Operators of station halls, clinics and shopping centres want advertising that moves among people, and the same halls disinfected, without a driver or a second machine. They need a self-driving advertising and disinfection robot for smooth indoor floors at 10 to 35 °C. Its pictures should be seen from every side. It releases chlorine dioxide from gel tubs that operators already stock; the gas corrodes electronics and must be kept from them. Cleaning staff change the tub. One person must be able to push a stopped or flat robot, and two people change a failed screen on site.

The maker is a sheet-metal and kiosk shop with an assembly crew of two. It can pay for steel moulds for plastics only up to 400 mm long.

| Target | Value |
|---|---|
| Screens | three, 43-inch, portrait |
| Gel tub | 90 mm across, 160 mm high |
| Size | at most 800 wide, 800 deep, 1,800 mm high |
| Mass | at most 140 kg |
| Turning | within a 1,200 mm corridor |
| Speed, ramp, sill | 0.8 m/s, 1:12, 8 mm |
| Running time | 4 h at 330 W, 48 V system |
| Standing | upright on a 10° tilt, any direction |
| Stopping if power fails | within 400 mm from full speed, ramp included |
| Misuse | 300 N on the emergency stop, 100 N on any service flap |
| Existing docks | contacts 178 and 213 mm above the floor, beacon at 263 mm; robot up to 60 mm off centre |
| Volume, works cost | 300 a year, €6,500 |

---

**What the hall asks of a tall, heavy robot**

I design for 120 kg, or 1,177 N. A 1:12 ramp pulls with 98 N, and rolling at an assumed 2 % adds 24 N. The other hard cases are the sill, the 10° tilt, a power failure on the ramp, and a blow on the stop button.

**Decisions**

1. **Screens in a wedge.** A 43-inch screen needs a frame 600 mm wide. Three in a triangle would fit, but every access door would then lie behind a screen. A square tower leaves its back blank. I turn the flank screens 20.5° off the driving direction, so they close toward a narrow spine. Each still shows 600 × sin 20.5° = 210 mm of its width to someone straight behind. The third screen faces forward, and the tower is 661 mm wide and 606 mm deep.

2. **Two driven wheels near the middle.** A steered front wheel with two fixed rear wheels turns about the rear axle. With that axle at the rear castors' place, the front corner would sweep a 1.33 m circle. Two wheels driven at different speeds, 366 mm apart, turn the robot within about 0.92 m.

3. **Tyres that stay loaded.** Six rigid wheels would lift a drive wheel over a dip. Each motor therefore sits on its own trailing arm, with a spring over the axle. The spring is squeezed from 94 to 73 mm at 13.3 N/mm, which gives 280 N. With the wheel's own weight each tyre carries about 320 N. Travel is about 10 mm up and 11 mm down, ended by rubber buffers. The pivot is 130 mm ahead of the axle and 70 mm above the floor, so thrust changes tyre load by only 70/130 = 0.54 of itself. Both arms, milled from 25 mm aluminium 6061, share one fixed shaft.

4. **Direct-drive hub motors with spring-applied brakes.** A geared motor would add a reducer, and 90 rpm doesn't need one.
   - Ramp: 122 N × 0.085 m / 2 = 5.2 N m per wheel, against 8 rated and 20 peak.
   - Sill: two front castors, each with an average share of 134 N, need 268 × 0.785 = 210 N at 8 mm. Peak thrust is 471 N; grip at 0.6 gives about 384 N.
   - Holding: the ramp asks 8.3 N m, and the two brakes hold 20.
   - Bearings: two 6003 per wheel straddle the tyre's middle.

5. **Four castors with a short trail.** After a turn a castor can point inward and narrow the stance by its trail, so I choose 24 mm. The rows stand 497 mm apart, and the front castors 225 mm out on each side. The 12 kg battery lies on the chassis between the wheels, which keeps its weight low.

6. **48 V, 30 Ah.** That is 1,440 Wh, or 4.4 h at 330 W. The three displays with their drivers take 189 W of it, through a 24 V converter; 12 V feeds computers and sensors.

7. **See low, carry high.** A lidar on the roof would look over a suitcase. It looks instead through a slot that starts 368 mm above the floor and is 30 to 38 mm high. The tower's load must cross that slot, so two Z-shaped steel risers, 3.04 mm thick, pass through its closed rear part. Below, six square posts join them to a 4.76 mm steel chassis plate. Above, four 25.4 × 1.5 mm tubes form the tower. With 300 N at the top and ends taken as fixed, each bends by 75 N × 523 mm, about 40 MPa.

8. **Displays that hang by themselves.** A cabinet with bonded screens would have to be replaced whole. Each display here is a unit of about 13 kg on four pegs, with two screws. The aluminium trays save weight high up.

9. **A closed way for the gas.** The tub stands in a welded polypropylene chamber behind the spine. Its doorway is 118 mm wide, which leaves 14 mm for fingers on each side. A fan blows through a non-return flap, up a 40 mm duct and along a sealed trough to slots in the cap. The two cooling fans use separate outlets.

10. **Folded covers, formed corners.** Moulding the 700 mm shells would break the tooling limit. The side and front covers have flat faces, so they are folded from 1.9 mm aluminium. Skirt, shoulder, hood and cap have compound shapes, so they are vacuum formed in 3 mm ABS. The cost aim decides this split: neither needs an injection mould.

11. **Stopping and pushing.** The stop button opens the drive contactor, which lets the brakes close. It hangs on a steel channel under the top plate, so the blow only squeezes the face of the plastic tab and doesn't bend it. A latching button behind the rear hatch lifts the brakes straight from the battery, even with the robot switched off. When the battery is flat, a small release pack beside the power board does it.

12. **Leads with slack.** Motor leads loop beside the arms. The tower's harness rises behind the slot wall and is tied to the uprights. Each display has a loop that lets it come 400 mm off before it is unplugged.

**Making 300 a year**

- Laser and press brake: chassis, decks, risers, covers, trays and brackets. The chassis and tower frames are welded and powder coated.
- Vacuum forming and routing: the four ABS shells, with sloping walls that release from the form.
- Routing from sheet: the ABS rear panel and the acrylic light lenses.
- Small moulds: the stop tab and the gas trough, both under 400 mm.
- Extrusion: corner posts and spine trims, which keep one section over their length.
- Milling and turning: arms, shaft, bushes and spring seats.
- Polypropylene sheet: cut, bent hot and welded.
- Bought: hub motors, castors, battery, release pack, driver, converters, computers, sensors, LCD modules, glass, fans and switches.

**Putting it together, and getting back in**

1. Weld and coat the frames. Fit the arms, motors, springs and castors.
2. Fit the skirt, power parts, battery tray and the sensor deck with its lidar.
3. Add the slot ceiling, risers, upper deck, shoulder and tower frame.
4. Fit the control board, computer, gel unit and top plate. Wire the tower while its three faces are open.
5. Hang the displays, then fit the side covers, brow, rear panel, hood and cap.
6. Put in the gel and the spine. Slide the battery in from the front and close the front cover.

For a screen, remove the cap and two screws, and lift the display 14 mm. For the gel, the lock's key draws the spine off its magnets; four thumb screws hold the chamber's door.

**Check against the brief**

- Screens: met, three 43-inch, with some picture visible from every side.
- Tub: met, 90 × 160 mm through a 118 × 203 mm doorway.
- Size: met, about 722 × 711 × 1,615 mm over the bumpers, of 800 × 800 × 1,800.
- Mass: met. The parts add up to about 128 of 140 kg, 7 % above my design figure, so ramp pull and rolling drag rise as much, and the sill asks about 240 N.
- Turning: met, about 0.92 of 1.2 m.
- Speed: met, 540°/s on a 170 mm tyre is 0.8 m/s. Ramp: met on the slope, 5.5 of 8 N m. At its foot the drive wheels must drop up to 497 / 4 / 12 = 10.4 mm. A travel of 10.0 mm would leave them hanging, so the arms meet their rebound buffers only at 11.3 mm. Each spring then still gives 280 - 10.4 × 13.3 = 142 N, half of its usual force, so grip there is to be tested.
- Sill: to be tested. It needs more than rated torque for a moment. The front castors' true share, and the torque with which the drive wheels climb in their turn, must be worked out first.
- Running time: 4.4 h by calculation; to be tested with an aged battery. Four hours take 1,320 Wh, so a pack below 92 % of its capacity misses; a larger one, or a date for renewal, must be settled.
- Tilt: to be tested. With the front castors 162 mm out I estimate 10.3° sideways with the castors inward, which is almost no reserve. They therefore stand 225 mm out, where the skirt has room for them; I estimate about 12° there.
- Stopping: 235 N gives 163 mm on the level and 280 mm down the ramp at 120 kg, or 174 and 313 mm at 128 kg, before any delay. On the ramp that leaves the brakes about 0.06 s to close, so their delay must be worked out; to be tested.
- Misuse: missed for a steady 300 N on the stop button. Its mount's strength isn't shown and has to be worked out, and I estimate that the robot tips at about 140 N pushed forward there, and sideways, with the castors inward, at 95 × tan 12° / tan 10.3° = 111 N, where 95 N belongs to the narrower stance. The button must come down from 1,469 to about 600 mm, where a forward press may reach 140 × 1,469 / 600 = 343 N; it then sits on the spine, which must be stiffened and have a lead that lets it come off for the gel. A shove from the side may tip the robot even then, at 111 × 1,469 / 600 = 272 N, so the castors must stand wider; to be tested. A short blow, and 100 N on the hatch, are to be tested.
- Docks: met. The strips are 160 mm long at the given heights, which leaves 20 mm beyond a contact's middle at 60 mm off centre, and the sensor is at 263 mm.
- Pushing: about 25 N on the level, and 104 + 25 = 129 N up the ramp. There the latched release would let the robot roll away once let go, so it must give way to one that works only while held. From the main battery alone, a fully dead pack would leave the brakes on, so the release button has a small pack of its own. It holds 7.4 V × 2.5 Ah = 18.5 Wh; if 85 % of that reaches the brakes' 24 W, they stay lifted for about 39 minutes; to be tested.
- Screen change by two people: met, about 13 kg and two screws once the cap is off.
- 35 °C: to be tested. The sixteen 14 mm air outlets total only 2,460 mm². The heat that the fans can carry off through them needs a sum, and they must be enlarged if it falls short.
- Gas: seals, and the life of polypropylene in chlorine dioxide, are to be tested. Whether the dose disinfects a hall and stays within the exposure limit for people isn't shown; it has to be worked out from the gel's release rate.
- Mould limit: met, the longest moulded piece is the gas trough, about 366 of 400 mm.
- Volume and cost: not costed. Folded sheet, formed shells and bought drives serve them. Before release the parts must be priced against €6,500, and the hours of a crew of two added up for 300 a year.

Two weak spots remain. The only stop button is at the rear; a second one, also at about 600 mm, must be within reach from the front. The front screen fills that height, so its place has to be worked out. The 5 mm safety edges protect only at about 0.1 m/s, so the other sensors must slow the robot first. For that the lidar must become a safety-rated scanner that cuts the drive by itself, further off than the 313 mm stop and its delay; its cost and fit are open.

The model that follows doesn't have the lower stop button, the second one, the safety-rated scanner, the wider castor stance or the brake button that works only while held yet, and all five hold up its release.

design.py (build123d, millimetres) builds the pieces and their assembly, and ends with product, the parts list, where each made piece names the folder of its shop programs. Its other words: bodies: what moves as one, the first standing still; joins: how the copies of a body hold; joints: a tree, each at 0 in the pose drawn; stops: copies that meet at the end of a range; rolls: how it runs on the floor; springs: their two ends; cables: drawn only; order: each copy with the way it comes from, and how far; show: about six seconds of the product at work; along: threaded on before the wire is fixed; limbs: a latch, tab or flap that bends as part of its piece; yearly: how many are made in a year; spec: the ratings, loads, sizes and flows of such a product; drives: what moves each axis. Part 1 of 4:

FILE: design.py
"""Advertising and disinfection robot: three 43-inch screens and a gel unit on a differential-drive base. It drives toward +y."""
import math
from functools import cache

from build123d import *


# ---- Stock and holes
THIN, SPINE_T, SHEET, PLATE, HEAVY, RAIL_T = 1.21, 1.52, 1.9, 3.04, 4.76, 7.94  # sheet gauges
TUBE, POST_WALL, UPRIGHT_WALL = 25.4, 2, 1.5  # square steel tube
VENT_D, VENT_Z = 4, 30  # weld vents of the tubes
SKIN, DRAFT, TRIM_R = 3, 1.5, 10  # formed and moulded plastics
SEAM = 0.5
CLEAR = {3: 3.4, 4: 4.5, 5: 5.5, 6: 6.6, 8: 9}  # ISO 273, medium
SINK_D = 6.8  # for ISO 10642 M3
CLINCH_HOLE, STANDOFF_HOLE = {3: 4.2, 4: 5.4, 5: 6.4, 6: 8.7}, {3: 4.2, 4: 7.1}
INSERT_D, INSERT_DEPTH, PILOT, PILOT_DEPTH = 5, 6, 3.4, 18  # M4 heat-set inserts and 4.2 tapping screws
PIN_PRESS = 0.02  # seats of ISO 2338 m6 pins are reamed so much under size
WELD_NUT_HOLE, WELD_NUT_COLLAR = 10.5, 0.9  # DIN 929 M8

# ---- Heights above the floor
SKIRT_Z, CASTOR_H, SLOT_Z, TOWER_Z, CAP_Z = 52, 104, 368, 500, 1549
CHASSIS_Z = CASTOR_H + HEAVY
DECK_Z = SLOT_Z - PLATE
RAIL_Z = DECK_Z - RAIL_T
FOOT_Z = TOWER_Z - SKIN
UPPER_Z = FOOT_Z - PLATE
BENCH_Z = FOOT_Z + PLATE
TOP_Z = CAP_Z - SEAM
ROOF_Z = TOP_Z + PLATE

# ---- Base: right half of the plan, from the rear corner to the front corner
REAR_X, BASE_X, FRONT_X = 186, 356, 318  # the flanks stand plumb
REAR_Y, WIDEST_Y, FRONT_Y = -355, 255, 350
BASE = [(REAR_X, REAR_Y), (BASE_X, WIDEST_Y), (FRONT_X, FRONT_Y)]
FLANK_ANGLE = math.atan2(BASE_X - REAR_X, WIDEST_Y - REAR_Y)
FLANK_L = math.dist(BASE[0], BASE[1])
LOW_SEAM, HIGH_SEAM = (162, 98), (423, 451)  # at the rear and at the widest point
SLOT_X, SLOT_TOP = 266, (398, 404)
SLOT_U = (SLOT_X - REAR_X) / math.sin(FLANK_ANGLE)
SLOT_Y = REAR_Y + SLOT_U * math.cos(FLANK_ANGLE)
LIGHT_LOW, LIGHT_HIGH, LIGHT_L, LIGHT_RIM, LIGHT_BACK = (407, 413), (420, 430), 324, 3, 4 - SHEET
BROW_LIGHT, BROW_Z, BROW_STAY = (540, 17), 431, (122, 446)  # the brow is screwed to the side covers and to its light rail
SILL_W, FINGER_W, LAP_W = 20, 10, 27  # flanges of side covers and brow
SILL_US, SILL_IN = (340, 465, 590), 14  # two pins and a stud in the deck, for the forks of each sill
STUD_PITCH, STUD_IN = 130, 20  # two studs under each upper light
LIGHT_RAIL_IN, LIGHT_RAIL_W, LIGHT_RAIL_H, FLANK_RAIL_L, TAPE_UP, BROW_RAIL_TOP = 10, 18, 22, 310, 13.5, 454
FRONT_HALF, FRONT_SCREW_X, FRONT_SCREW_ZS, BROW_STUD_XS = 314, 304, (150, 245, 340), (122, 255)
SPEAKER_X, SPEAKER_Z, SPEAKER, GRILLE_D, GRILLE_PITCH = 200, 280, (70, 56, 28), 5, 8
DROP_X, DROP_Z, DROP_SENSOR, DROP_WINDOW = 250, 334, (40, 36, 22), (30, 24)  # they see the floor 335 ahead, outside the castors' track
JUNCTION, JUNCTION_Z, JUNCTION_SOCKETS = (116, 24, 20), 165, 8
BUMPER_Z, BUMPER_H, BUMPER_T, BUMPER_BACK = 111, 22, 5, 35
BUMPER_LEAD_X, BUMPER_LEAD_U, BUMPER_LEAD_Z, LEAD_D = 70, FLANK_L - 22, 116, 5
KNEE_US, KNEE_IN, KNEE_ZS, KNEE_TAB = (255, 450), (30, 62), (146, 166), (38, 54)  # rests behind the side covers
SONAR_D, SONAR_PITCH, SONAR_BODY = 22, 34, (58, 26, 16)
SONAR_REAR, SONAR_FLANK_X, SONAR_Z = (147.5, 383), 216, 215

# ---- Skirt: its walls run to one point under the floor
SKIRT_BAND, SKIRT_IN, SKIRT_APEX, SKIRT_FLANGE, SKIRT_R = 5, 1.5, (0, -100, -620), 28, 10
SKIRT_NOSE = (0, 160, -620)  # the front wall stands steeper, and leaves room for the castors close behind it
SKIRT_SEAM = (3.175, 7)  # the rear panel's two seams run on through the band
BOSS_D, SKIRT_BOSSES = 16, [(146, -300), (204, -128), (308, 215)]
GLOW_W, GLOW_T, GLOW_DROP, GLOW_REAR_L, GLOW_FLANK_L, GLOW_GROOVE = 11, 4, 8, 372, 461, (6, 2)

# ---- Rear panel
PANEL_HALF, PANEL_T, PANEL_BEVEL = 183.5, 8, 3
LAP_SCREW_X, LAP_SCREW_ZS, HEAD_POCKET, PANEL_SCREW_X, BRACKET_XS, BRACKET_H = 171, (195, 265, 335), (8.2, 3), 100, (92, 140, 181), 180
HATCH, HATCH_R, HATCH_Z, HATCH_GAP, NOTCH = (223, 95), 13, 353.5, 2, (56, 4)
HINGE_Z, HINGE_IN, NECK_X, NECK_R, NECK_FOOT, KNUCKLE_R, HINGE_PIN, SPACER_L = 288, 14, 100.8, (23, 29), 50, 5.5, 6, 10
BOX_HALF, BOX_ZS, BOX_D, BOX_EARS, CATCH, CATCH_H = 117, (276, 411), 39, [(126, 312), (126, 350)], (60, 392), 6
BOX_Y, HATCH_BACK = REAR_Y + PANEL_T + BOX_D, HINGE_IN - PANEL_T + CATCH_H
BUTTON_D, BUTTON_Z, BUTTON_XS, SOCKET_X = 19, 340, (-66, -30, 6), 60
DOCK_D, DOCK_Z = 16, 263
STRIP, STRIP_ZS, STRIP_PROUD = (160, 13), (178, 213), 1
STRIP_STUD_X, INSULATOR, INSULATOR_SCREW_X, LUG_T, LUG_X, LUG_L = 50, (196, 56, 6), 89, 0.8, 9, 10

# ---- Running gear
TRACK, WHEEL_D, TYRE_W, HUB_D, HUB_OUT = 366, 170, 40, 122, 31
AXLE_Y, AXLE_D, AXLE_FLATS = 20, 17, 14
AXLE_Z = WHEEL_D / 2
CASTOR_XS, CASTOR_D, CASTOR_W, CASTOR_TURN = (108, 225), 75, 30, 115  # the front pair stands wide, for the 10 degree tilt
TRAIL = 24  # short, so that a castor which swivels inward still stands far out
CASTOR_YS, CASTOR_PLATE, CASTOR_HOLES, CASTOR_SWEEP = (-230, 267), (95, 70, 3), (73, 45), 70.5  # they swivel inside the skirt
ARM_X, ARM_T, ARM_REACH, ARM_RISE = 141, 25, 130, 15  # the low pivot keeps thrust from jacking the body up
PIVOT_Y, PIVOT_Z = AXLE_Y + ARM_REACH, AXLE_Z - ARM_RISE
ARM_BELLY, ARM_PAD, ARM_HOOK, ARM_TAIL, ARM_FILLET = 18, 41, (67, 81), 214, 8  # the hook lets the wheel drop 11.3; the foot of a ramp asks 10.4
ARM_THREADS, NOTCH_R, NOTCH_PLAY = (12, 15), 3.5, 0.06  # depths of M6, and the notch for the axle
BUSH_D, BUSH_L, BUSH_FLANGE, END_PLAY = 18, 12, (22, 2), 0.2
BUSH_PRESS, BUSH_PLAY = 0.04, 0.08  # bush in the arm; shaft in the bush
BUSH_X = ARM_T / 2 + BUSH_FLANGE[1]
SHAFT_D, SHAFT_SEAT, SHAFT_L, SHAFT_THREAD, SHAFT_WASHER = 14.287, 14.3, 2 * (ARM_X + BUSH_X + END_PLAY), 14, (6.4, 18, 1.6)
BLOCK, BLOCK_PITCH, BLOCK_THREAD, SET_SCREW_L = (31.75, 50, 50.8), 34, 14, 10
BLOCK_X = ARM_X - BUSH_X - END_PLAY - BLOCK[0] / 2
CLAMP_L, CLAMP_W, CLAMP_T, CLAMP_PITCH, CLAMP_PINCH = 44, 22.225, 12.7, 30, 0.5
SPRING_D, SPRING_WIRE, SPRING_COILS, SPRING_FREE = 38, 4, 5, 94  # 13.3 N/mm, 280 N fitted: stiffer in pitch and roll than the tower is top-heavy
SEAT_D, SEAT_T, SEAT_H, BUFFER_D, BUFFER_H, BUMP_GAP, REBOUND_H, REBOUND_Y = 39, 4, 10, 20, 25, 11, 10, -52
SEAT_Z = PIVOT_Z + ARM_PAD
BRIDGE_Z = SEAT_Z + 2 * (SEAT_H + BUFFER_H) + BUMP_GAP
SPRING_L = BRIDGE_Z - SEAT_Z - 2 * SEAT_T
BRIDGE_W, BRIDGE_YS, BRIDGE_FOOT, BRIDGE_SCREW, BRIDGE_R = 50, (-72, 162), 42, 28, 7
BUMP, DROOP = 4.6, 4.96  # degrees of the arm up and down to its buffers

# ---- Chassis and decks
CHASSIS = [(158, -326), (351, 254), (314, 345.5)]  # its edge backs the bumpers
WHEEL_WELL = [(119, -34), (155, -34), (155, -70), (218, -70), (218, 112), (155, 112), (155, 96), (119, 96)]
CHASSIS_WINDOW, LEAD_HOLE, GROMMET_HOLE, EDGING_T, EDGING_LIP = (150, 280), (113, 112), 14, 1, 2.5
POST_X, POST_YS, RAIL_W, RAIL_YS, RAIL_SCREW_YS = 122, (BOX_Y + SHEET + TUBE / 2, -140, 222), 32, (-306, 240), (-235, -70, 95)
BATTERY, BATTERY_Y, TRAY_H, STRAP_W, STRAP_FOOT, PAD_T, PAD_SQUEEZE = (200, 330, 170), 40, 40, 60, 30, 5, 1.5
PAD_L, PAD_Y, HOOK_Z, HOOK_L, TRAY_END_W, TRAY_SCREW = 60, 125, 13, 16, 100, (75, -177)
BATTERY_Z = CHASSIS_Z + SHEET
DECK_IN, DECK_REAR, DECK_NOTCH = 4, -341, (120, -305)
DECK_WINDOWS = [((0, -50), (110, 50)), ((0, 78), (130, 40)), ((-84, -200), (24, 120)), ((84, -200), (24, 120))]  # an air way and three cable ways
DECK_SIDE_WINDOW = [(152, -280), (175, -280), (225, -90), (152, 30)]
WALL = [(263, -68), (146, 132)]
WALL_TAB, WALL_TAB_L, WALL_SCREW_IN, WALL_TOP_TAB = 24, 60, 15, (-95, -55)  # the upper tabs carry the ceiling
CEILING_IN, CEILING_REAR, CEILING_CUT = 4, -78, [(222, -78), (141, 122)]
RISER_X, RISER_FLANGE, RISER_YS, RISER_NOSE, RISER_HOLE, RISER_HOLE_YS = 102, 36, (-290, 115, 235, 336), (420, 440), 70, (-225, -130, -35, 60)
RISER_FOOT = (28, 22)  # on the inner studs of the brow light rail
TOWER_SCREW_X, TOWER_SCREW_YS = 83, (-185, -80, 50, 200)
LIDAR_Y, LIDAR_BODY, LIDAR_HEAD, LIDAR_Z, LIDAR_SCREW_X, HANGER_X, HANGER_SCREW_X = 290, (60, 60, 45), (56, 35), 318, 20, 36, 52

# ---- Tower
SPINE_Y, TOWER_REAR_X, FRAME_W, TOWER_ANGLE = -310, 120.5, 600, 20.5
TOWER_X = TOWER_REAR_X + FRAME_W * math.sin(math.radians(TOWER_ANGLE))
TOWER_Y = SPINE_Y + FRAME_W * math.cos(math.radians(TOWER_ANGLE))
CORNER_ANGLE = (90 - TOWER_ANGLE) / 2
TOWER_FRONT = TOWER_Y + (TOWER_X - FRAME_W / 2) / math.tan(math.radians(CORNER_ANGLE))  # the third screen
TOWER = [(TOWER_REAR_X, SPINE_Y), (TOWER_X, TOWER_Y), (FRAME_W / 2, TOWER_FRONT)]
FRAME_H = TOP_Z - TOWER_Z
GLASS, GLASS_R, TAPE_T = (574, 996, 3), 10, 1
LCD, LCD_WINDOW, LCD_SCREW = (550, 960, 14), (533, 945), (150, 466)  # 43 inch, 529 x 941 active
TRAY_W, TRAY_SIDE, TRAY_LEDGE, HANG = 594, 19, (460, 52), (200, 42)
LCD_FOAM, LCD_GAP = 7, 5  # the glass may bow 7.9 before it meets the LCD
TRAY_BACK = PLATE + SHEET
LCD_Z = TRAY_BACK + LCD_GAP
PEG_D, PEG_H, PEG_PLAY = 12, 12, 0.4  # each display hangs on four pegs, two below and two above
DISPLAY_LIFT, HANG_SCREW_X, LEDGE_NOTCH, ROOF_IN, ROOF_LOBE = PEG_H + 2, 160, (190, 12), 9, 7  # the top plate lets each display rise off its pegs
CLAMP_BAR_L, CLAMP_BAR_YS, CLAMP_STUD_Y = 400, (455, 482, 516), 502
TRIM_XS, RECESS_X, RECESS, RAMP_Z, LOCK, LOCK_D = (102, 117), 96, 12, 526, (-68, 553), 22
LEDGE_X, MAGNET_STRIP, TRIM_PORT, CORNER_PORT, PORT_D, PORT_DEPTH = 84.5, (10, 1.5, 900), (90, -290.5), 12, 4.2, 12
LOCK_BRACKET, LOCK_SCREW = (160, 68, 32), (50, -277)
SPINE_FOOT, LOCK_CLIP = 0.7, (4, 9, 0.7)  # the spine stands on the hood; DIN 6799 4
FOOT_IN, FOOT_REAR, UPRIGHTS, FOOT_WINDOW = 58, -225, [(80, -140), (215, 190)], ((0, -5), (110, 60))
ROOF_LEAD, ROOF_LEAD_D, TIE, TIE_ROOM, TIE_ZS = (88, 165), 20, (4.8, 1.2), 5.3, (850, 1125, 1400)
ANTENNA, ANTENNA_AT, ANTENNA_STUD = (48, 25), (85, -25), (12, 14)
HEAD_WINDOW, HEAD_SCREWS = [(90, -98), (185, 140), (150, 205)], [(133, -60), (120, 221)]
HEAD_FORK, FORK_PLAY = (70, -165), 0.6  # the fork's mouth and throat, which guide the gas duct
UPPER_WINDOWS = [[(-58, -218), (58, -218), (58, 218), (-58, 218)], [(112, -60), (132, -60), (218, 168), (112, 168)]]

# ---- Shoulder, cap and stop tab
SHOULDER_CREASE, SHOULDER_CREASE_ZS, SHOULDER_EAVE, SHOULDER_OUT, SHOULDER_IN = [(135, -326), (336, 253), (304, 305)], (473, 491), (431, 460), 2, 56
SHOULDER_BLEND = 30
HOOD = [(117, -262), (117, -313), (131, -326.5), (183, -352), (183, -375)]
HOOD_TONGUE = (68, -297)
CAP_BAND_Z, CAP_TOP, CAP_TOP_ZS = 1560, [(96, -294), (299, 244), (273, 269)], (1587, 1613.7)
INLAY, INLAY_R, INLAY_T, INLAY_RAMP = [(90, -195), (226, 168), (170, 240)], 25, 2, 25
VENT_Y, VENT_PITCH, VENT_W, VENT_LS = 150, 29, 5, (40, 56, 40)
CAP_SEAM_D = 3.175  # the band's two seams run on from the trims' outer edges
CAP_BOSSES, CAP_BORE, CAP_BOSS_FLOOR, PLUG_L = [(80, -240), (262, 230)], 9, 6, 6
CAMERA, CAMERA_Y, CAMERA_Z, LENS_X, LENS_HOLE = (175, 30, 30), 243, 1578, 60, 22
EXHAUST_D, EXHAUST_XS, CAMERA_SCREW_X = 14, range(110, 251, 20), 35
TAB_TIP_Z, TAB_FACE_Z, TAB_HALF, TAB_BEVEL, TAB_TAPER, TAB_R = 1371, 1417, 93, 10.5, 0.22, 6
STOP_BRACKET, TAB_SCREWS = (80, 25, 60, 24), [(52, -290), (52, -256)]
STOP_Z, STOP_D, SURROUND, SURROUND_T, SURROUND_GAP, STOP_TRAVEL = 1469, 22, (70, 52, 60), 1, 2, 4

# ---- Gel unit and cooling
GEL_Y, CHAMBER, CHAMBER_T, TUB, DUCT_D, DUCT_WALL = -140, (132, 124, 255), 6, (90, 160), 40, 2
SPIGOT_L, SPIGOT_BORE, SPIGOT_PILOT, DUCT_LEAD = 30, 32, (35.8, 10), (5, 15)  # the duct's turned end, with its lead-in for the O-ring
DOOR_W, DOOR_WAY, DOOR_SCREW_PITCH, DOOR_SEAL, DOOR_SQUEEZE, GROOVE_PLAY = 166, (118, 203), (152, 150), (140, 225, 8), 1.5, 1.5
CHAMBER_EAR_X, GEL_FAN_Z, GEL_FAN, GEL_HOLE, FAN_PAD, FLAP, FLAP_SEAM = 46, 205, (60, 50), 54, 72, (66, 76, 0.2), 8
FAN, FAN_AT, FAN_T = (80, 71.5), (95, 70), 25
PLENUM_BOSS, COLLAR, GLAND = (9, 15), (51, 7), (44.8, 4)  # O-ring 40 x 3, squeezed by a fifth
PLENUM, PLENUM_Y, PLENUM_SCREWS, CAP_WINDOW, GASKET_T, GASKET_W, GASKET_SQUEEZE = (80, 364), 8, [(0, -70), (0, 110)], (66, 62), 5, 10, 1.8

# ---- Bought electronics: body, the way that its two ears point, number of sockets, place
EAR, EAR_T, SOCKET, SOCKET_PITCH = 12, 3, (12, 10, 4), 14
SLIDE_HALF, SLIDE_YS, SLIDE_LIP, SLIDE_SCREW, SLIDE_PIN, SLIDE_ACCESS = 68, (-300, -105), 14, (30, -287), (30, -110), 12  # the electronics tray
SLIDE_Z, SLIDE_SHOULDER = SLOT_Z + SHEET, 7
UNITS = {
    "Servo driver": ((97, 130, 32), "y", 8, (252, 235, CHASSIS_Z)),  # its screws, and the display converter's, clear the castor plates
    "Display converter": ((97, 130, 38), "y", 3, (-252, 235, CHASSIS_Z)),
    "Logic converter": ((74, 60, 32), "x", 3, (0, -184, CHASSIS_Z)),
    "Main contactor": ((40, 40, 55), "y", 4, (-178, -156, CHASSIS_Z)),
    "Drive contactor": ((40, 40, 55), "y", 4, (178, -156, CHASSIS_Z)),
    "Main fuse": ((70, 24, 24), "x", 3, (-157, 322, CHASSIS_Z)),
    "Release pack": ((28, 70, 45), "y", 1, (-160, -240, CHASSIS_Z)),
    "Computer": ((120, 130, 45), "y", 5, (0, -200, SLIDE_Z)),
    "Inertial unit": ((30, 30, 14), "y", 1, (84, AXLE_Y, SLOT_Z)),
    "Media player": ((110, 100, 30), "y", 6, (0, 105, BENCH_Z)),
    "Network switch": ((70, 100, 26), "y", 4, (-150, 100, BENCH_Z)),
    "Router": ((70, 100, 26), "y", 4, (150, 100, BENCH_Z)),
    "Amplifier": ((80, 44, 22), "x", 3, (0, 205, BENCH_Z)),
    "Display fuse": ((62, 30, 24), "y", 4, (-125, 0, BENCH_Z)),
}
DISPLAY_DRIVER, DISPLAY_DRIVER_Y, DISPLAY_SOCKETS = (150, 100, 20), -300, 4
BOARD_T, BOARD_EDGE, STANDOFF_H, STANDOFF_STUD, CLINCH_STANDOFF = 1.6, 5, 10, 4.5, 12
POWER_BOARD, POWER_BOARD_AT = (160, 90), (0, -262, CHASSIS_Z + STANDOFF_H)
CONTROL_BOARD, CONTROL_Y, CONTROL_Z = (130, 124), -200, 270  # it stands upright, with its plugs and fuses toward the rear panel
BOARD_BRACKET, BOARD_BRACKET_Z, BOARD_BRACKET_STUDS = (140, 50, 24), 200, [(57, -174), (57, -150)]
POWER_PLUGS = {"battery": (-38, 35), "screens": (-12, 35), "logic": (10, 35), "drive": (36, 35), "precharge": (55, 12), "control": (55, -22),
               "strips": (-36, -37), "pack": (-10, -35), "socket": (16, -37.5), "switch": (-58, -14), "coil": (-58, 10),
               "release": (-73, -22), "reserve": (-73, 1), "left brake": (-73, 24), "brakes": (73, -8), "right brake": (73, 24)}
PACK_PEGS = (12.34, 3, 3)  # of a Molex Mega-Fit header: pitch, offset and hole
CONTROL_PLUGS = {"supply": (-46, 56), "computer": (-33, 56), "lidar": (-23, 56), "switch": (-14, 56), "router": (-5, 56), "player": (5, 56), "amplifier": (14, 56),
                 "left fan": (26, 56), "right fan": (35, 56), "gel fan": (44, 56),
                 **{name: (-59, 44 - 12 * n) for n, name in enumerate(("light 1", "light 2", "sonar 1", "light 5", "light 6", "sonar 3"))},
                 "left edge": (-59, -27), "reset": (-59, -37), "free wheel": (-59, -46),
                 "front": (59, 37), **{name: (59, 19 - 12 * n) for n, name in enumerate(("light 3", "sonar 2", "light 4", "sonar 4", "dock", "right edge"))},
                 "stop": (-46, -55), "link": (-34, -56), "inertial": (-22, -56), "battery": (-9, -56), "drive": (7, -56), "power": (26, -56), "contactor": (43, -56)}

UP, DOWN, AHEAD, BACK, RIGHT, LEFT = (0, 0, 1), (0, 0, -1), (0, 1, 0), (0, -1, 0), (1, 0, 0), (-1, 0, 0)
STANDING, HANGING = (Align.CENTER, Align.CENTER, Align.MIN), (Align.CENTER, Align.CENTER, Align.MAX)
FLIP = Rot(0, 180, 0)
BIG = 2000


# ================================================================ Layout helpers

def both(half):
    """A right half and its mirror image, anticlockwise."""
    return [*half, *[(-x, y) for x, y in reversed(half)]]


def grid(dx, dy, x=0, y=0):
    return [(x + i * dx / 2, y + j * dy / 2) for i in (-1, 1) for j in (-1, 1)]


def shifted(points, by, closed=True):
    """The line through points, moved to its left."""
    corners, out = [Vector(p) for p in points], []
    for k, corner in enumerate(corners):
        ways = [corner - corners[k - 1]] if closed or k else []
        ways += [corners[(k + 1) % len(corners)] - corner] if closed or k < len(corners) - 1 else []
        a, b = [Vector(-way.Y, way.X).normalized() for way in (ways[0], ways[-1])]
        out.append(tuple(corner + (a + b) * (by / (1 + a.dot(b))))[:2])
    return out


def inset(half, by):
    return shifted(both(half), by)[:len(half)]


def x_at(half, y):
    """Half the width of a plan at y, on its long side."""
    (x0, y0), (x1, y1) = half[:2]
    return x0 + (x1 - x0) * (y - y0) / (y1 - y0)


def cut_back(half, y):
    return [(x_at(half, y), y), *half[1:]]


def tower_core(by, rear):
    """The tower's plan drawn in by so much, with its front corners cut."""
    side, front = shifted(TOWER[:2], by, closed=False), TOWER_FRONT - by
    return [(x_at(side, rear), rear), (x_at(side, front - 30), front - 30), (x_at(side, front - 30) - 20, front)]


def sloped(ys, zs):
    """The plane that rises from zs[0] at ys[0] to zs[1] at ys[1]."""
    rise = (zs[1] - zs[0]) / (ys[1] - ys[0])
    return Plane((0, 0, zs[0] - rise * ys[0]), RIGHT, (0, -rise, 1))


def height(plane, y):
    return plane.origin.Z - y * plane.z_dir.Y / plane.z_dir.Z


def lowered(plane, by):
    return Plane(plane.origin - Vector(0, 0, by), plane.x_dir, plane.z_dir)


def frame(origin, z_dir, x_dir):
    return Location(Plane(origin, x_dir, z_dir))


def point(place, *local):
    return (place * Pos(*local)).position


def pair(*places):
    """Each place on the left and on the right, for pieces that are their own mirror image."""
    out = []
    for place in places:
        right = Plane(place)
        origin, x_dir, z_dir = [Vector(-v.X, v.Y, v.Z) for v in (right.origin, right.x_dir, right.z_dir)]
        out += [frame(origin, z_dir, -x_dir), place]
    return out


def on(points, z=0, place=Location()):
    return [place * Pos(x, y, z) for x, y in points]


def flipped(places):
    return [place * FLIP for place in places]


def ear_holes(size, way):
    """Screw holes in the two ears of a bought unit: two in each where there is room."""
    along, across = size[:2] if way == "x" else size[1::-1]
    spots = [(s * (along + EAR) / 2, t) for s in (-1, 1) for t in ((-across / 3, across / 3) if across > 80 else (0,))]
    return spots if way == "x" else [(t, s) for s, t in spots]


def unit_holes(z):
    return [(at[0] + x, at[1] + y) for size, way, _, at in UNITS.values() if at[2] == z for x, y in ear_holes(size, way)]


def socket_spots(size, count):
    """Sockets on top of a bought unit: a row at the rear end, and the rest at the front."""
    row = min(count, (size[0] - 4) // SOCKET_PITCH)
    return [((k % row - (row - 1) / 2) * SOCKET_PITCH, (size[1] / 2 - 10) * (1 if k >= row else -1)) for k in range(count)]


def board_holes(size, at=(0, 0)):
    return grid(size[0] - 2 * BOARD_EDGE, size[1] - 2 * BOARD_EDGE, *at[:2])


# ================================================================ Faces and hole patterns that several pieces share

LOW_PLANE, HIGH_PLANE = sloped((REAR_Y, WIDEST_Y), LOW_SEAM), sloped((REAR_Y, WIDEST_Y), HIGH_SEAM)
SLOT_PLANE = sloped((SLOT_Y, WIDEST_Y), SLOT_TOP)
CAP_PLANE = sloped((CAP_TOP[0][1], CAP_TOP[1][1]), CAP_TOP_ZS)
CEILING, CAP_FACE = Location(SLOT_PLANE), Location(CAP_PLANE)
FLANK_WAY, FLANK_OUT = Vector(math.sin(FLANK_ANGLE), math.cos(FLANK_ANGLE)), Vector(math.cos(FLANK_ANGLE), -math.sin(FLANK_ANGLE))
FLANK = frame(BASE[0], FLANK_OUT, FLANK_WAY)
REAR, FRONT = frame((0, REAR_Y, 0), BACK, RIGHT), frame((0, FRONT_Y, 0), AHEAD, LEFT)
SPINE_FACE = frame((0, SPINE_Y, 0), BACK, RIGHT)
HINGE = REAR * Pos(0, HINGE_Z, -HINGE_IN)
SCREEN_IN = Vector(-1, 0).rotate(Axis.Z, -TOWER_ANGLE)
SCREENS = [*pair(frame((Vector(TOWER[0]) + Vector(TOWER[1])) / 2 + Vector(0, 0, TOWER_Z + FRAME_H / 2), SCREEN_IN, Vector(UP).cross(SCREEN_IN))),
           frame((0, TOWER_FRONT, TOWER_Z + FRAME_H / 2), BACK, RIGHT)]
CORNER = Pos((Vector(TOWER[1]) + Vector(TOWER[2])) / 2) * Rot(0, 0, 90 + CORNER_ANGLE)
CAP_BROW_WAY = Vector(0, CAP_TOP[2][1] - TOWER_FRONT, height(CAP_PLANE, CAP_TOP[2][1]) - CAP_BAND_Z).normalized()
CAP_BROW = frame(Vector(0, TOWER_FRONT, CAP_BAND_Z) + CAP_BROW_WAY * ((CAMERA_Z - CAP_BAND_Z) / CAP_BROW_WAY.Z), Vector(LEFT).cross(CAP_BROW_WAY), LEFT)


def plan(place, *local):
    return tuple(point(place, *local))[:2]


def skirt_wall(start, end, apex=SKIRT_APEX):
    """A place at the start of one wall of the skirt, on the lower light's centre line: x along it, z outward."""
    a, b = [Vector(x, y, height(LOW_PLANE, y) - SKIRT_BAND) for x, y in (start, end)]
    return frame(a, (b - a).cross(a - Vector(apex)), b - a) * Pos(0, -GLOW_DROP)


def skirt_floor(wall=0):
    """The right half of the outline in which the skirt's walls meet its floor: outside, or with wall inside."""
    rim = both(SKIRT_RIM)
    walls = [Plane(skirt_wall(rim[k - 1], rim[k], apex)).offset(-wall) for k, apex in enumerate([SKIRT_APEX] * 3 + [SKIRT_NOSE])]
    return [tuple(level(SKIRT_Z + wall).intersect(a.intersect(b)))[:2] for a, b in zip(walls, walls[1:])]


SKIRT_RIM = inset(BASE, SKIRT_IN)
SKIRT_SEAMS = both(inset(SKIRT_RIM, 1)[:1])
GLOW_REAR = skirt_wall(both(SKIRT_RIM)[-1], SKIRT_RIM[0]) * Pos(SKIRT_RIM[0][0], 0)
GLOW_FLANKS = pair(skirt_wall(*SKIRT_RIM[:2]) * Pos(GLOW_FLANK_L / 2 + 6, 0))  # they butt on the rear bar
GLOW_LEADS = [GLOW_REAR * Pos(-84, 0), *pair(GLOW_FLANKS[1] * Pos(-170, 0))]

CASTORS = [(s * x, y) for x, y in zip(CASTOR_XS, CASTOR_YS) for s in (-1, 1)]
CASTOR_TURNS = [CASTOR_TURN, -CASTOR_TURN] * 2
CASTOR_STUDS = [spot for castor in CASTORS for spot in grid(*CASTOR_HOLES, *castor)]
BLOCK_SCREWS = grid(2 * BLOCK_X, BLOCK_PITCH, 0, PIVOT_Y)
BRIDGE_SCREW_YS = (BRIDGE_YS[0] - BRIDGE_SCREW, BRIDGE_YS[1] + BRIDGE_SCREW)
BRIDGE_SCREWS = [(s * ARM_X, y) for s in (-1, 1) for y in BRIDGE_SCREW_YS]
STRAP_Y = BATTERY[1] / 2 + SEAM
STRAP_SCREWS = both([(STRAP_W / 4, STRAP_Y + STRAP_FOOT * 2 / 3)])
KNEES = pair(*[FLANK * Pos(u, CHASSIS_Z) for u in KNEE_US])
RAIL_SCREWS = both([(POST_X, y) for y in RAIL_SCREW_YS])
TOWER_SCREWS = both([(TOWER_SCREW_X, y) for y in TOWER_SCREW_YS])
SILL_FORKS = [plan(FLANK, u, 0, -SILL_IN) for u in SILL_US]
BROW_STUDS = both([(x, FRONT_Y - STUD_IN) for x in BROW_STUD_XS])
LIGHT_U = SLOT_U + LIGHT_L / 2
FLANK_STUDS = [plan(FLANK, LIGHT_U + s * STUD_PITCH / 2, 0, -STUD_IN) for s in (-1, 1)]
UNDER_CEILING = SHEET + SEAM
ON_CEILING = UNDER_CEILING + THIN
BROW_RAIL_Y = FRONT_Y - LIGHT_RAIL_IN
HANGER_SCREWS = both([(HANGER_SCREW_X, LIDAR_Y)])
WALL_LINE = both(WALL)
WALL_TABS = [frame((Vector(a) + Vector(b)) / 2, UP, Vector(b) - Vector(a)) for a, b in zip(WALL_LINE, WALL_LINE[1:])]
WALL_SCREWS = [plan(tab, 0, WALL_SCREW_IN) for tab in WALL_TABS]
CEILING_SCREWS = both([plan(WALL_TABS[0], sum(WALL_TOP_TAB) / 2, WALL_SCREW_IN)])
PEGS, HANG_SCREWS = [[plan(screen, s * x, 0, HANG[1]) for screen in SCREENS for s in (-1, 1)] for x in (HANG[0], HANG_SCREW_X)]
PORTS = both([TRIM_PORT, plan(CORNER, 0, CORNER_PORT)])
SHOULDER_HOLES, HOOD_HOLES = PEGS + PORTS[1:3], both([LOCK_SCREW])
CHAMBER_SCREWS = grid(2 * CHAMBER_EAR_X, CHAMBER[1] + 20, 0, GEL_Y)
FAN_SCREWS = [spot for centre in both([FAN_AT]) for spot in grid(FAN[1], FAN[1], *centre)]
CAMERA_FEET = both([(CAMERA_SCREW_X, CAMERA_Y - 18)])
LAP_SCREWS, PANEL_SCREWS = both([(LAP_SCREW_X, z) for z in LAP_SCREW_ZS]), both([(PANEL_SCREW_X, LAP_SCREW_ZS[-1])])
INSULATOR_Z = sum(STRIP_ZS) / 2
INSULATOR_SCREWS = both([(INSULATOR_SCREW_X, INSULATOR_Z)])
STRIP_STUDS = both([(STRIP_STUD_X, z) for z in STRIP_ZS])
FRONT_SCREWS, BROW_SCREWS = both([(FRONT_SCREW_X, z) for z in FRONT_SCREW_ZS]), both([(FRONT_SCREW_X, BROW_Z)])
SPEAKER_STUDS = [(s * SPEAKER_X + x, SPEAKER_Z) for s in (-1, 1) for x, _ in ear_holes(SPEAKER, "x")]
SENSOR_STUDS = [(s * DROP_X + x, DROP_Z) for s in (-1, 1) for x, _ in ear_holes(DROP_SENSOR, "x")] + [(x, JUNCTION_Z) for x, _ in ear_holes(JUNCTION, "x")]
SONAR_U = (SONAR_FLANK_X - REAR_X) / math.sin(FLANK_ANGLE)
LENS = [(0, 0), (LIGHT_L, LIGHT_LOW[1] - LIGHT_LOW[0]), (LIGHT_L, LIGHT_HIGH[1] - LIGHT_LOW[0]), (0, LIGHT_HIGH[0] - LIGHT_LOW[0])]
LIGHT = FLANK * Pos(SLOT_U, LIGHT_LOW[0])
BROW_LIGHT_Z = LIGHT_LOW[1] + BROW_LIGHT[1] / 2 + 4
CONTROL_BOARD_AT = frame((0, CONTROL_Y, CONTROL_Z), BACK, RIGHT)
BOARD_BRACKET_Y = CONTROL_Y + CLINCH_STANDOFF - SHEET


# ================================================================ Modelling helpers

def outline(points, radius=0):
    """A flat face through points, with rounded corners."""
    face = Face(Wire.make_polygon(points))
    face = face if face.normal_at().Z > 0 else Face(Wire.make_polygon(points[::-1]))
    return face.fillet_2d(radius, face.vertices()) if radius else face


def holes(points, d):
    """Round holes in the open sketch."""
    with Locations(*points):
        Circle(d / 2, mode=Mode.SUBTRACT)


def bores(places, d, depth):
    """Holes in the open part, from each place along its -z."""
    with Locations(*places):
        Cylinder(d / 2, depth, align=HANGING, mode=Mode.SUBTRACT)


def sonar_holes(x, y):
    return [(x + s * SONAR_PITCH / 2, y) for s in (-1, 1)]


def bend_radius(t):
    return math.ceil(t)


def folded(points, t, radius=None):
    """Section of folded sheet: one face runs through points, and the metal lies to their left."""
    r, other = radius or bend_radius(t), shifted(points, t, closed=False)
    face = outline([*points, *other[::-1]])
    for before, corner, after, opposite in zip(points, points[1:], points[2:], other[1:]):
        turns_left = (Vector(corner) - Vector(before)).cross(Vector(after) - Vector(corner)).Z > 0
        for spot, outer in ((corner, turns_left), (opposite, not turns_left)):
            face = face.fillet_2d(r + t * outer, [face.vertices().sort_by_distance(spot)[0]])
    return face


def flange(start, end, leg, way, width, t, relief=False):
    """Folds a flange of the open part along the outer edge start to end: leg points down the sheet, way along the flange."""
    start, end = Vector(start), Vector(end)
    along = (end - start).normalized()
    leg, way = [(Vector(v) - along * along.dot(Vector(v))).normalized() for v in (leg, way)]
    plane, zone = Plane(start, way, way.cross(leg)), bend_radius(t) + t
    if relief:
        sheet, length = Plane(start, along, along.cross(leg)), (end - start).length
        deep, wide = zone + 1, 2
        notch = [(-wide, -1), (length + wide, -1), (length + wide, deep), (length, deep), (length, zone + SEAM), (0, zone + SEAM), (0, deep), (-wide, deep)]
        extrude(sheet * outline(notch), amount=t + 1, both=True, mode=Mode.SUBTRACT)
    root = plane.to_local_coords(start + leg * (zone + 3))
    extrude(plane * folded([(root.X, root.Y), (0, 0), (width, 0)], t), amount=(end - start).length, dir=along)


def between(low, high, ys=(-BIG, BIG)):
    """The room between two planes that slope along y."""
    corners = [(y, height(low, y)) for y in ys] + [(y, height(high, y)) for y in ys[::-1]]
    return Solid.extrude(Plane.YZ.offset(-BIG) * outline(corners), (2 * BIG, 0, 0))


def level(z):
    return Plane.XY.offset(z)


def ring(half, plane, radius, wall=0, lean=(1, 0)):
    """One outline of a formed cover, on a level or sloping plane. With wall, that of its inside: lean gives the step inward and down."""
    corners = [(x, y, height(plane, y) - wall * lean[1]) for x, y in shifted(both(half), wall * lean[0])]
    return outline(corners, radius - wall).outer_wire()


def formed(rings, creases):
    """Ruled facets through the rings, rounded at the creases: these give a radius to the numbers of their rings."""
    solid = Solid.make_loft(rings, ruled=True)
    for numbers, radius in creases.items():
        middles = [edge @ 0.5 for k in numbers for edge in rings[k].edges()]
        solid = solid.fillet(radius, [edge for edge in solid.edges() if any((edge @ 0.5 - middle).length < 0.05 for middle in middles)])
    return solid


def turned(profile):
    """Revolves (radius, z) points about z in the open part."""
    revolve(Plane.XZ * outline(profile), axis=Axis.Z)


def square_tube(wall, length):
    with BuildPart() as tube:
        with BuildSketch():
            RectangleRounded(TUBE, TUBE, wall + 1)
            RectangleRounded(TUBE - 2 * wall, TUBE - 2 * wall, 1, mode=Mode.SUBTRACT)
        extrude(amount=length)
        bores([frame((0, -TUBE / 2, VENT_Z), BACK, RIGHT)], VENT_D, wall)
    return tube.part


def mirrored(piece):
    with BuildPart() as other:
        add(piece)
        mirror(about=Plane.YZ, mode=Mode.REPLACE)
    return other.part


# ================================================================ Chassis

def make_chassis_plate():
    with BuildPart() as plate:
        with BuildSketch():
            add(outline(both(CHASSIS), 12))
            for s in (-1, 1):
                add(outline([(s * x, y) for x, y in WHEEL_WELL], 5), mode=Mode.SUBTRACT)
            with Locations((0, BATTERY_Y)):
                RectangleRounded(*CHASSIS_WINDOW, 20, mode=Mode.SUBTRACT)
            for knee in KNEES:
                slot = both([(HEAVY / 2 + 0.2, 0.2 - KNEE_TAB[0]), (HEAVY / 2 + 0.2, -0.2 - KNEE_TAB[1])])
                add(outline([plan(knee, x, 0, z) for x, z in slot]), mode=Mode.SUBTRACT)
            holes(CASTOR_STUDS, 6)
            holes(BLOCK_SCREWS + both([(ARM_X, REBOUND_Y)]), CLEAR[6])
            holes(both(SKIRT_BOSSES), CLEAR[4])
            holes(both([LEAD_HOLE]), GROMMET_HOLE)
            holes(BRIDGE_SCREWS, CLEAR[8])
            holes([(x, y + BATTERY_Y) for x, y in STRAP_SCREWS + both([TRAY_SCREW])], 5)
            holes(unit_holes(CHASSIS_Z), 4)
            holes(board_holes(POWER_BOARD, POWER_BOARD_AT), 3)
        extrude(amount=HEAVY)
    return plate.part


def make_post():
    return square_tube(POST_WALL, RAIL_Z - CHASSIS_Z)


def make_rail():
    with BuildPart() as rail:
        with BuildSketch():
            with Locations((0, sum(RAIL_YS) / 2)):
                RectangleRounded(RAIL_W, RAIL_YS[1] - RAIL_YS[0], 4)
            holes([(0, y) for y in RAIL_SCREW_YS], 8)
        extrude(amount=RAIL_T)
    return rail.part


def make_cover_knee():
    """It stands on its tab in the chassis and reaches over the skirt's rim to take a push on the side cover."""
    (near, far), (low, high), nose = KNEE_IN, [z - CHASSIS_Z for z in KNEE_ZS], SHEET + SEAM
    tab = [(0, -KNEE_TAB[0]), (SEAM - HEAVY, -KNEE_TAB[0]), (SEAM - HEAVY, -KNEE_TAB[1]), (0, -KNEE_TAB[1])]
    with BuildPart() as knee:
        extrude(Plane.YZ * outline([(0, -near), *tab, (0, -far), (8, -far), (high, -20), (high, -nose), (low, -nose), (8, -near)]), amount=HEAVY / 2, both=True)
    return knee.part


def make_rear_bracket():
    """Welded to a rear post, it carries the side cover's rear end and the nut for the rear panel."""
    (inner, web, outer), lap, middle = BRACKET_XS, REAR_Y + PANEL_T + SHEET, LAP_SCREW_ZS[1]
    with BuildPart() as bracket:
        extrude(folded([(inner, BOX_Y), (web, BOX_Y), (web, lap), (outer, lap)], SHEET), amount=BRACKET_H / 2, both=True)
        bores([frame((LAP_SCREW_X, lap, z - middle), BACK, RIGHT) for z in LAP_SCREW_ZS], CLINCH_HOLE[4], SHEET)
        bores([frame((PANEL_SCREW_X, BOX_Y, z - middle), BACK, RIGHT) for z in LAP_SCREW_ZS[::2]], CLINCH_HOLE[5], SHEET)
    return bracket.part


def make_battery_tray():
    """The battery slides in from the front, until the strap's hook is in the slot of the end wall."""
    zone, (ear_x, ear_y) = bend_radius(SHEET) + SHEET, TRAY_SCREW
    half, end = BATTERY[0] / 2 + zone, STRAP_Y + SHEET + zone
    with BuildPart() as tray:
        extrude(Plane.XZ * folded([(-half, TRAY_H), (-half, 0), (half, 0), (half, TRAY_H)], SHEET), amount=BATTERY[1] / 2, both=True)
        with BuildSketch():
            with Locations((0, STRAP_Y)):
                RectangleRounded(STRAP_W, 2 * STRAP_FOOT, 3)
            with Locations(*both([(ear_x, ear_y + 10)])):
                RectangleRounded(24, 40, 3)
            holes(STRAP_SCREWS + both([TRAY_SCREW]), CLEAR[5])
        extrude(amount=SHEET)
        with BuildSketch():
            RectangleRounded(*CHASSIS_WINDOW, 20)
        extrude(amount=SHEET, mode=Mode.SUBTRACT)
        flange((-TRAY_END_W / 2, -end, 0), (TRAY_END_W / 2, -end, 0), AHEAD, UP, TRAY_H, SHEET)
        with Locations((0, -end, HOOK_Z + 1.5 * SHEET)):
            Box(STRAP_W + 3, 2 * SHEET, SHEET + 1, mode=Mode.SUBTRACT)
    return tray.part


def make_battery_strap():
    top, toe = BATTERY[2] + PAD_T - PAD_SQUEEZE, STRAP_Y + STRAP_FOOT
    with BuildPart() as strap:
        section = folded([(-STRAP_Y - HOOK_L, HOOK_Z), (-STRAP_Y, HOOK_Z), (-STRAP_Y, top), (STRAP_Y, top), (STRAP_Y, 0), (toe, 0)], SHEET)
        extrude(Plane.YZ * section, amount=STRAP_W / 2, both=True)
        bores(on(STRAP_SCREWS, SHEET), CLEAR[5], SHEET)
    return strap.part


def make_battery_pad():
    with BuildPart() as pad:
        with BuildSketch():
            RectangleRounded(STRAP_W - 10, PAD_L, 4)
        extrude(amount=PAD_T)
    return pad.part


def make_sensor_deck():
    edge = cut_back(inset(BASE, DECK_IN), DECK_REAR)
    with BuildPart() as deck:
        with BuildSketch():
            add(outline(both([DECK_NOTCH, (DECK_NOTCH[0], DECK_REAR), *edge]), 4))
            for centre, size in DECK_WINDOWS:
                with Locations(centre):
                    RectangleRounded(*size, 10, mode=Mode.SUBTRACT)
            for s in (-1, 1):
                add(outline([(s * x, y) for x, y in DECK_SIDE_WINDOW], 8), mode=Mode.SUBTRACT)
            holes([(0, LIDAR_Y)], LIDAR_HEAD[0] + 2)
            holes(RAIL_SCREWS, CLEAR[8])
            holes(both(SILL_FORKS[:2]), 4 - PIN_PRESS)
            holes(both(SILL_FORKS[2:] + BOARD_BRACKET_STUDS), 4)
            holes(unit_holes(SLOT_Z) + WALL_SCREWS + both([SLIDE_SCREW, SLIDE_PIN]), CLINCH_HOLE[4])
        extrude(amount=PLATE)
        with Locations(*on(HANGER_SCREWS, PLATE)):
            CounterSinkHole(CLEAR[3] / 2, SINK_D / 2, counter_sink_angle=90)
    return deck.part


def make_electronics_tray():
    """It carries the computer, whose sockets lie just inside the hood, and slides under two pins. Unplugged, it comes straight out to the rear."""
    rear, front = SLIDE_YS
    with BuildPart() as tray:
        extrude(Plane.YZ * folded([(rear, SLIDE_LIP), (rear, 0), (front, 0)], SHEET), amount=SLIDE_HALF, both=True)
        with BuildSketch():
            with Locations(*both([(SLIDE_PIN[0], front)])):
                SlotCenterToCenter(2 * (front - SLIDE_PIN[1]), SLIDE_SHOULDER + SEAM, rotation=90)
        extrude(amount=SHEET, mode=Mode.SUBTRACT)
        bores(on(both([SLIDE_SCREW]), SHEET), CLEAR[4], SHEET)
        bores(on(unit_holes(SLIDE_Z), SHEET), 4, SHEET)
    return tray.part


def make_board_bracket():
    """A channel that hangs under the deck on two feet, and holds the control board upright behind the rear panel. The origin is on top of its web."""
    (wide, deep, foot), high, zone = BOARD_BRACKET, DECK_Z - BOARD_BRACKET_Z, bend_radius(SHEET) + SHEET
    with BuildPart() as bracket:
        extrude(level(-high) * folded([(-wide / 2, deep), (-wide / 2, 0), (wide / 2, 0), (wide / 2, deep)], SHEET), amount=high - zone)
        for s in (-1, 1):
            flange((s * wide / 2, zone + 2, 0), (s * wide / 2, deep, 0), DOWN, (-s, 0, 0), foot, SHEET)
        bores(on([(x, y - BOARD_BRACKET_Y) for x, y in both(BOARD_BRACKET_STUDS)]), CLEAR[4], SHEET)
        bores([frame((x, 0, CONTROL_Z + z - DECK_Z), BACK, RIGHT) for x, z in board_holes(CONTROL_BOARD)], STANDOFF_HOLE[3], SHEET)
    return bracket.part


def make_right_riser():
    """A Z section that carries the tower through the closed part of the lidar slot. Its nose reaches over the slot and holds ceiling and brow."""
    high, (rear, toe, neck, nose) = UPPER_Z - SLOT_Z, RISER_YS
    chin, tip = [z - SLOT_Z for z in RISER_NOSE]
    throat, seat = high - 2 * (bend_radius(PLATE) + PLATE), Pos(0, 0, -SLOT_Z) * CEILING * Pos(0, 0, ON_CEILING + SHEET)
    with BuildPart() as riser:
        section = folded([(RISER_X - RISER_FLANGE, high - PLATE), (RISER_X, high - PLATE), (RISER_X, 0), (RISER_X + RISER_FLANGE, 0)], PLATE)
        extrude(Plane.XZ.offset(-nose) * section, amount=nose - rear)
        with BuildSketch(Plane.YZ):
            add(outline([(toe, -1), (nose + 1, -1), (nose + 1, high + 1), (neck, high + 1), (neck, throat), (nose, tip), (nose, chin), (toe, chin)]))
            with Locations(*[(y, high / 2) for y in RISER_HOLE_YS]):
                Circle(RISER_HOLE / 2)
        extrude(amount=BIG, mode=Mode.SUBTRACT)
        flange(point(seat, RISER_X, nose - RISER_FOOT[1]), point(seat, RISER_X, nose), UP, RIGHT, RISER_FOOT[0], PLATE)
        bores(on(BROW_STUDS[:1], PLATE, seat), CLEAR[4], PLATE)
        bores(on([(POST_X, y) for y in RAIL_SCREW_YS], PLATE), CLEAR[8], PLATE)
        bores(on([(TOWER_SCREW_X, y) for y in TOWER_SCREW_YS], high), WELD_NUT_HOLE, PLATE)
    return riser.part


def make_left_riser():
    return mirrored(make_right_riser())


def make_slot_wall():
    seat = lowered(SLOT_PLANE.offset(UNDER_CEILING), SLOT_Z)
    with BuildPart() as wall:
        extrude(folded(WALL_LINE, THIN), amount=60)
        add(between(level(-1), seat.offset(-SEAM)), mode=Mode.INTERSECT)
        for tab in WALL_TABS:
            flange(point(tab, -WALL_TAB_L / 2, 0), point(tab, WALL_TAB_L / 2, 0), UP, Plane(tab).y_dir, WALL_TAB, THIN, relief=True)
        for s, tab in ((1, WALL_TABS[0]), (-1, WALL_TABS[2])):
            start, end = [Vector(x, y, height(seat, y)) for x, y in (plan(tab, s * u, 0) for u in WALL_TOP_TAB[::s])]
            flange(start, end, DOWN, seat.z_dir.cross(end - start), WALL_TAB, THIN, relief=True)
        bores(on(WALL_SCREWS, THIN), CLEAR[4], THIN)
        bores(on(CEILING_SCREWS, UNDER_CEILING, Pos(0, 0, -SLOT_Z) * CEILING), CLINCH_HOLE[4], THIN)
    return wall.part

def make_slot_ceiling():
    """The slot wall and the risers carry it. Side covers and brow only tuck under its edge, so they come off without it."""
    with BuildPart() as ceiling:
        with BuildSketch():
            add(outline(both([*CEILING_CUT[::-1], *cut_back(inset(BASE, CEILING_IN), CEILING_REAR)]), 1))
            holes(BROW_STUDS + both(FLANK_STUDS), 4)
            holes(CEILING_SCREWS, CLEAR[4])
        extrude(amount=THIN)
    return ceiling.part


def make_flank_light_rail():
    """An angle that stiffens the ceiling, and holds an LED tape facing its diffuser. The origin is between the studs."""
    face = STUD_IN - LIGHT_RAIL_IN
    with BuildPart() as rail:
        extrude(Plane.YZ * folded([(face - LIGHT_RAIL_W, 0), (face, 0), (face, LIGHT_RAIL_H)], SHEET), amount=FLANK_RAIL_L / 2, both=True)
        bores(on(both([(STUD_PITCH / 2, 0)]), SHEET), CLEAR[4], SHEET)
    return rail.part


def make_brow_light_rail():
    """Its plumb leg holds the front LED tape, and two standoffs for the brow's screws."""
    foot = [(y, height(SLOT_PLANE, y) + ON_CEILING / SLOT_PLANE.z_dir.Z) for y in (BROW_RAIL_Y - LIGHT_RAIL_W, BROW_RAIL_Y)]
    with BuildPart() as rail:
        extrude(Plane.YZ * folded([*foot, (BROW_RAIL_Y, BROW_RAIL_TOP)], SHEET), amount=BROW_LIGHT[0] / 2, both=True)
        bores(on(BROW_STUDS, ON_CEILING + SHEET, CEILING), CLEAR[4], SHEET)
        bores(on(both([BROW_STAY]), -LIGHT_RAIL_IN, FRONT), STANDOFF_HOLE[4], SHEET)
    return rail.part


def make_lidar_hanger():
    top, toe = DECK_Z - LIDAR_Z, HANGER_SCREW_X + 10
    with BuildPart() as hanger:
        section = folded([(toe, top), (HANGER_X, top), (HANGER_X, 0), (-HANGER_X, 0), (-HANGER_X, top), (-toe, top)], SHEET)
        extrude(Plane.XZ * section, amount=LIDAR_BODY[1] / 2, both=True)
        bores(on(both([(LIDAR_SCREW_X, 0)])), CLEAR[4], SHEET)
        bores(on(both([(HANGER_SCREW_X, 0)]), top), CLINCH_HOLE[3], SHEET)
    return hanger.part


def make_upper_deck():
    with BuildPart() as deck:
        with BuildSketch():
            add(outline(both(inset(TOWER, 4)), 8))
            add(outline(UPPER_WINDOWS[0], 12), mode=Mode.SUBTRACT)
            for s in (-1, 1):
                add(outline([(s * x, y) for x, y in UPPER_WINDOWS[1]], 6), mode=Mode.SUBTRACT)
            holes(TOWER_SCREWS, CLEAR[8])
            holes(PEGS + HOOD_HOLES, CLINCH_HOLE[5])
            holes(PORTS, 4 - PIN_PRESS)
            holes(both([SLIDE_SCREW]), SLIDE_ACCESS)
        extrude(amount=PLATE)
    return deck.part


# ================================================================ Suspension

def make_pivot_block():
    """It hangs under the chassis, and a set screw from below locks the shaft in it. The origin is in the middle of its top; the shaft goes in from +x."""
    axis = PIVOT_Z - CASTOR_H
    with BuildPart() as block:
        Box(*BLOCK, align=HANGING)
        with Locations(frame((BLOCK[0] / 2, 0, axis), RIGHT, AHEAD)):
            CounterSinkHole(SHAFT_SEAT / 2, SHAFT_SEAT / 2 + 0.5, counter_sink_angle=90)
        bores(on([(0, s * BLOCK_PITCH / 2) for s in (-1, 1)]), 6, BLOCK_THREAD)
        bores([Pos(0, 0, axis)], 5, BLOCK[2] + axis)
    return block.part


def make_pivot_shaft():
    """It stands still in both blocks. Each arm swings on it by itself, behind a washer and a screw."""
    with BuildPart() as shaft:
        Cylinder(SHAFT_D / 2, SHAFT_L)
        chamfer(shaft.edges().filter_by(GeomType.CIRCLE), 0.5)
        bores([end * Pos(0, 0, SHAFT_L / 2) for end in (FLIP, Location())], 6, SHAFT_THREAD)
    return shaft.part


ARM_SOLE = ARM_RISE - AXLE_FLATS / 2 + CLAMP_PINCH


def arm_side():
    """From the eye over the spring's pad to the hook that comes down on the rebound buffer, and back along the sole."""
    eye, (under, over) = ARM_BELLY, ARM_HOOK
    back, front = -ARM_REACH - CLAMP_L / 2 - 6, -ARM_REACH + CLAMP_L / 2 + 2
    with BuildSketch() as side:
        add(outline([(0, eye), (-eye - 8, eye), (-ARM_REACH + SEAT_D / 2, ARM_PAD), (back, ARM_PAD), (back - 10, over), (-ARM_TAIL, over), (-ARM_TAIL, under),
                     (back - 23, under), (back, ARM_SOLE), (front, ARM_SOLE), (-eye - 12, -eye), (0, -eye)]))
        for corners, r in (([(-eye - 8, eye), (back, ARM_PAD), (back - 23, under), (front, ARM_SOLE)], ARM_FILLET), ([(back - 10, over), (-ARM_TAIL, over), (back, ARM_SOLE)], 3)):
            fillet([side.vertices().sort_by_distance(corner)[0] for corner in corners], r)
        Circle(eye)
    return side.face()


def make_swing_arm():
    """The origin is the pivot, with a bush from each side; x points forward and y up. The motor's axle lies in the notch."""
    with BuildPart() as arm:
        with BuildSketch():
            add(arm_side())
            with Locations((-ARM_REACH, ARM_RISE - AXLE_FLATS / 2)):
                RectangleRounded(AXLE_D + NOTCH_PLAY, 2 * AXLE_FLATS, NOTCH_R, mode=Mode.SUBTRACT)
        extrude(amount=ARM_T / 2, both=True)
        with Locations(*[side * Pos(0, 0, ARM_T / 2) for side in (FLIP, Location())]):
            CounterSinkHole(BUSH_D / 2, BUSH_D / 2 + 0.5, counter_sink_angle=90)
        bores([frame((-ARM_REACH, ARM_PAD, 0), AHEAD, RIGHT)], 6, ARM_THREADS[0])
        bores([frame((s * CLAMP_PITCH / 2 - ARM_REACH, ARM_SOLE, 0), BACK, RIGHT) for s in (-1, 1)], 6, ARM_THREADS[1])
    return arm.part


def make_axle_clamp():
    with BuildPart() as clamp:
        with BuildSketch():
            Rectangle(CLAMP_W, CLAMP_L)
            holes([(0, s * CLAMP_PITCH / 2) for s in (-1, 1)], CLEAR[6])
        extrude(amount=CLAMP_T)
    return clamp.part


def make_pivot_bush():
    bore, seat, (collar, thick) = (SHAFT_D + BUSH_PLAY) / 2, (BUSH_D + BUSH_PRESS) / 2, BUSH_FLANGE
    with BuildPart() as bush:
        turned([(bore, 0), (collar / 2, 0), (collar / 2, thick), (seat, thick), (seat, thick + BUSH_L - 0.5), (seat - 0.5, thick + BUSH_L),
                (bore + 0.3, thick + BUSH_L), (bore, thick + BUSH_L - 0.3)])
    return bush.part


def make_spring_seat():
    spigot = SPRING_D / 2 - SPRING_WIRE - 0.5
    with BuildPart() as seat:
        turned([(CLEAR[6] / 2, 0), (SEAT_D / 2, 0), (SEAT_D / 2, SEAT_T), (spigot, SEAT_T), (spigot, SEAT_H - 1), (spigot - 1, SEAT_H), (CLEAR[6] / 2, SEAT_H)])
    return seat.part


def make_spring():
    with BuildPart() as spring:
        with BuildSketch():
            Circle(SPRING_D / 2)
            Circle(SPRING_D / 2 - SPRING_WIRE, mode=Mode.SUBTRACT)
        extrude(amount=SPRING_L)
    return spring.part


def make_spring_bridge():
    (rear, front), top = BRIDGE_YS, BRIDGE_Z - CHASSIS_Z
    with BuildPart() as bridge:
        section = folded([(rear - BRIDGE_FOOT, 0), (rear, 0), (rear, top), (front, top), (front, 0), (front + BRIDGE_FOOT, 0)], HEAVY, BRIDGE_R)
        extrude(Plane.YZ * section, amount=BRIDGE_W / 2, both=True)
        bores(on([(0, y) for y in BRIDGE_SCREW_YS], HEAVY), CLEAR[8], HEAVY)
        bores([Pos(0, AXLE_Y, top + HEAVY)], 6, HEAVY)
    return bridge.part


# ================================================================ Base covers

@cache
def skirt_body(wall=0):
    """The outside of the skirt, or with wall its inside, running on above the rim."""
    rings = [ring(skirt_floor(wall), level(SKIRT_Z), SKIRT_R, wall, (0, -1)), ring(SKIRT_RIM, LOW_PLANE.offset(-SKIRT_BAND), SKIRT_R, wall, (1, -0.2)),
             ring(inset(SKIRT_RIM, -6), LOW_PLANE.offset(30 + wall), SKIRT_R, wall)]
    return formed(rings, {(0,): 7 - wall})


def skirt_opening():
    with BuildSketch() as opening:
        add(outline(both(inset(skirt_floor(), SKIRT_FLANGE)), TRIM_R))
        with Locations(*CASTORS):
            Circle(CASTOR_SWEEP)
    return opening.sketch


def make_skirt():
    with BuildPart() as skirt:
        add(skirt_body())
        add(between(level(0), LOW_PLANE, (-400, 400)), mode=Mode.INTERSECT)
        add(skirt_body(SKIN), mode=Mode.SUBTRACT)
        extrude(skirt_opening(), amount=SKIRT_Z + 3 * SKIN, mode=Mode.SUBTRACT)
        bores([place * Pos(0, 0, 1) for place in GLOW_LEADS], LEAD_D, SKIN + 2)
        bores(on(SKIRT_SEAMS, LOW_SEAM[0] + 1), SKIRT_SEAM[0], SKIRT_SEAM[1] + 1)
    return skirt.part


def make_skirt_boss():
    """A bonded post with a pilot hole for a tapping screw."""
    with BuildPart() as post:
        Cylinder(BOSS_D / 2, CASTOR_H - SKIRT_Z - SKIN, align=STANDING)
        bores([FLIP], PILOT, PILOT_DEPTH)
    return post.part
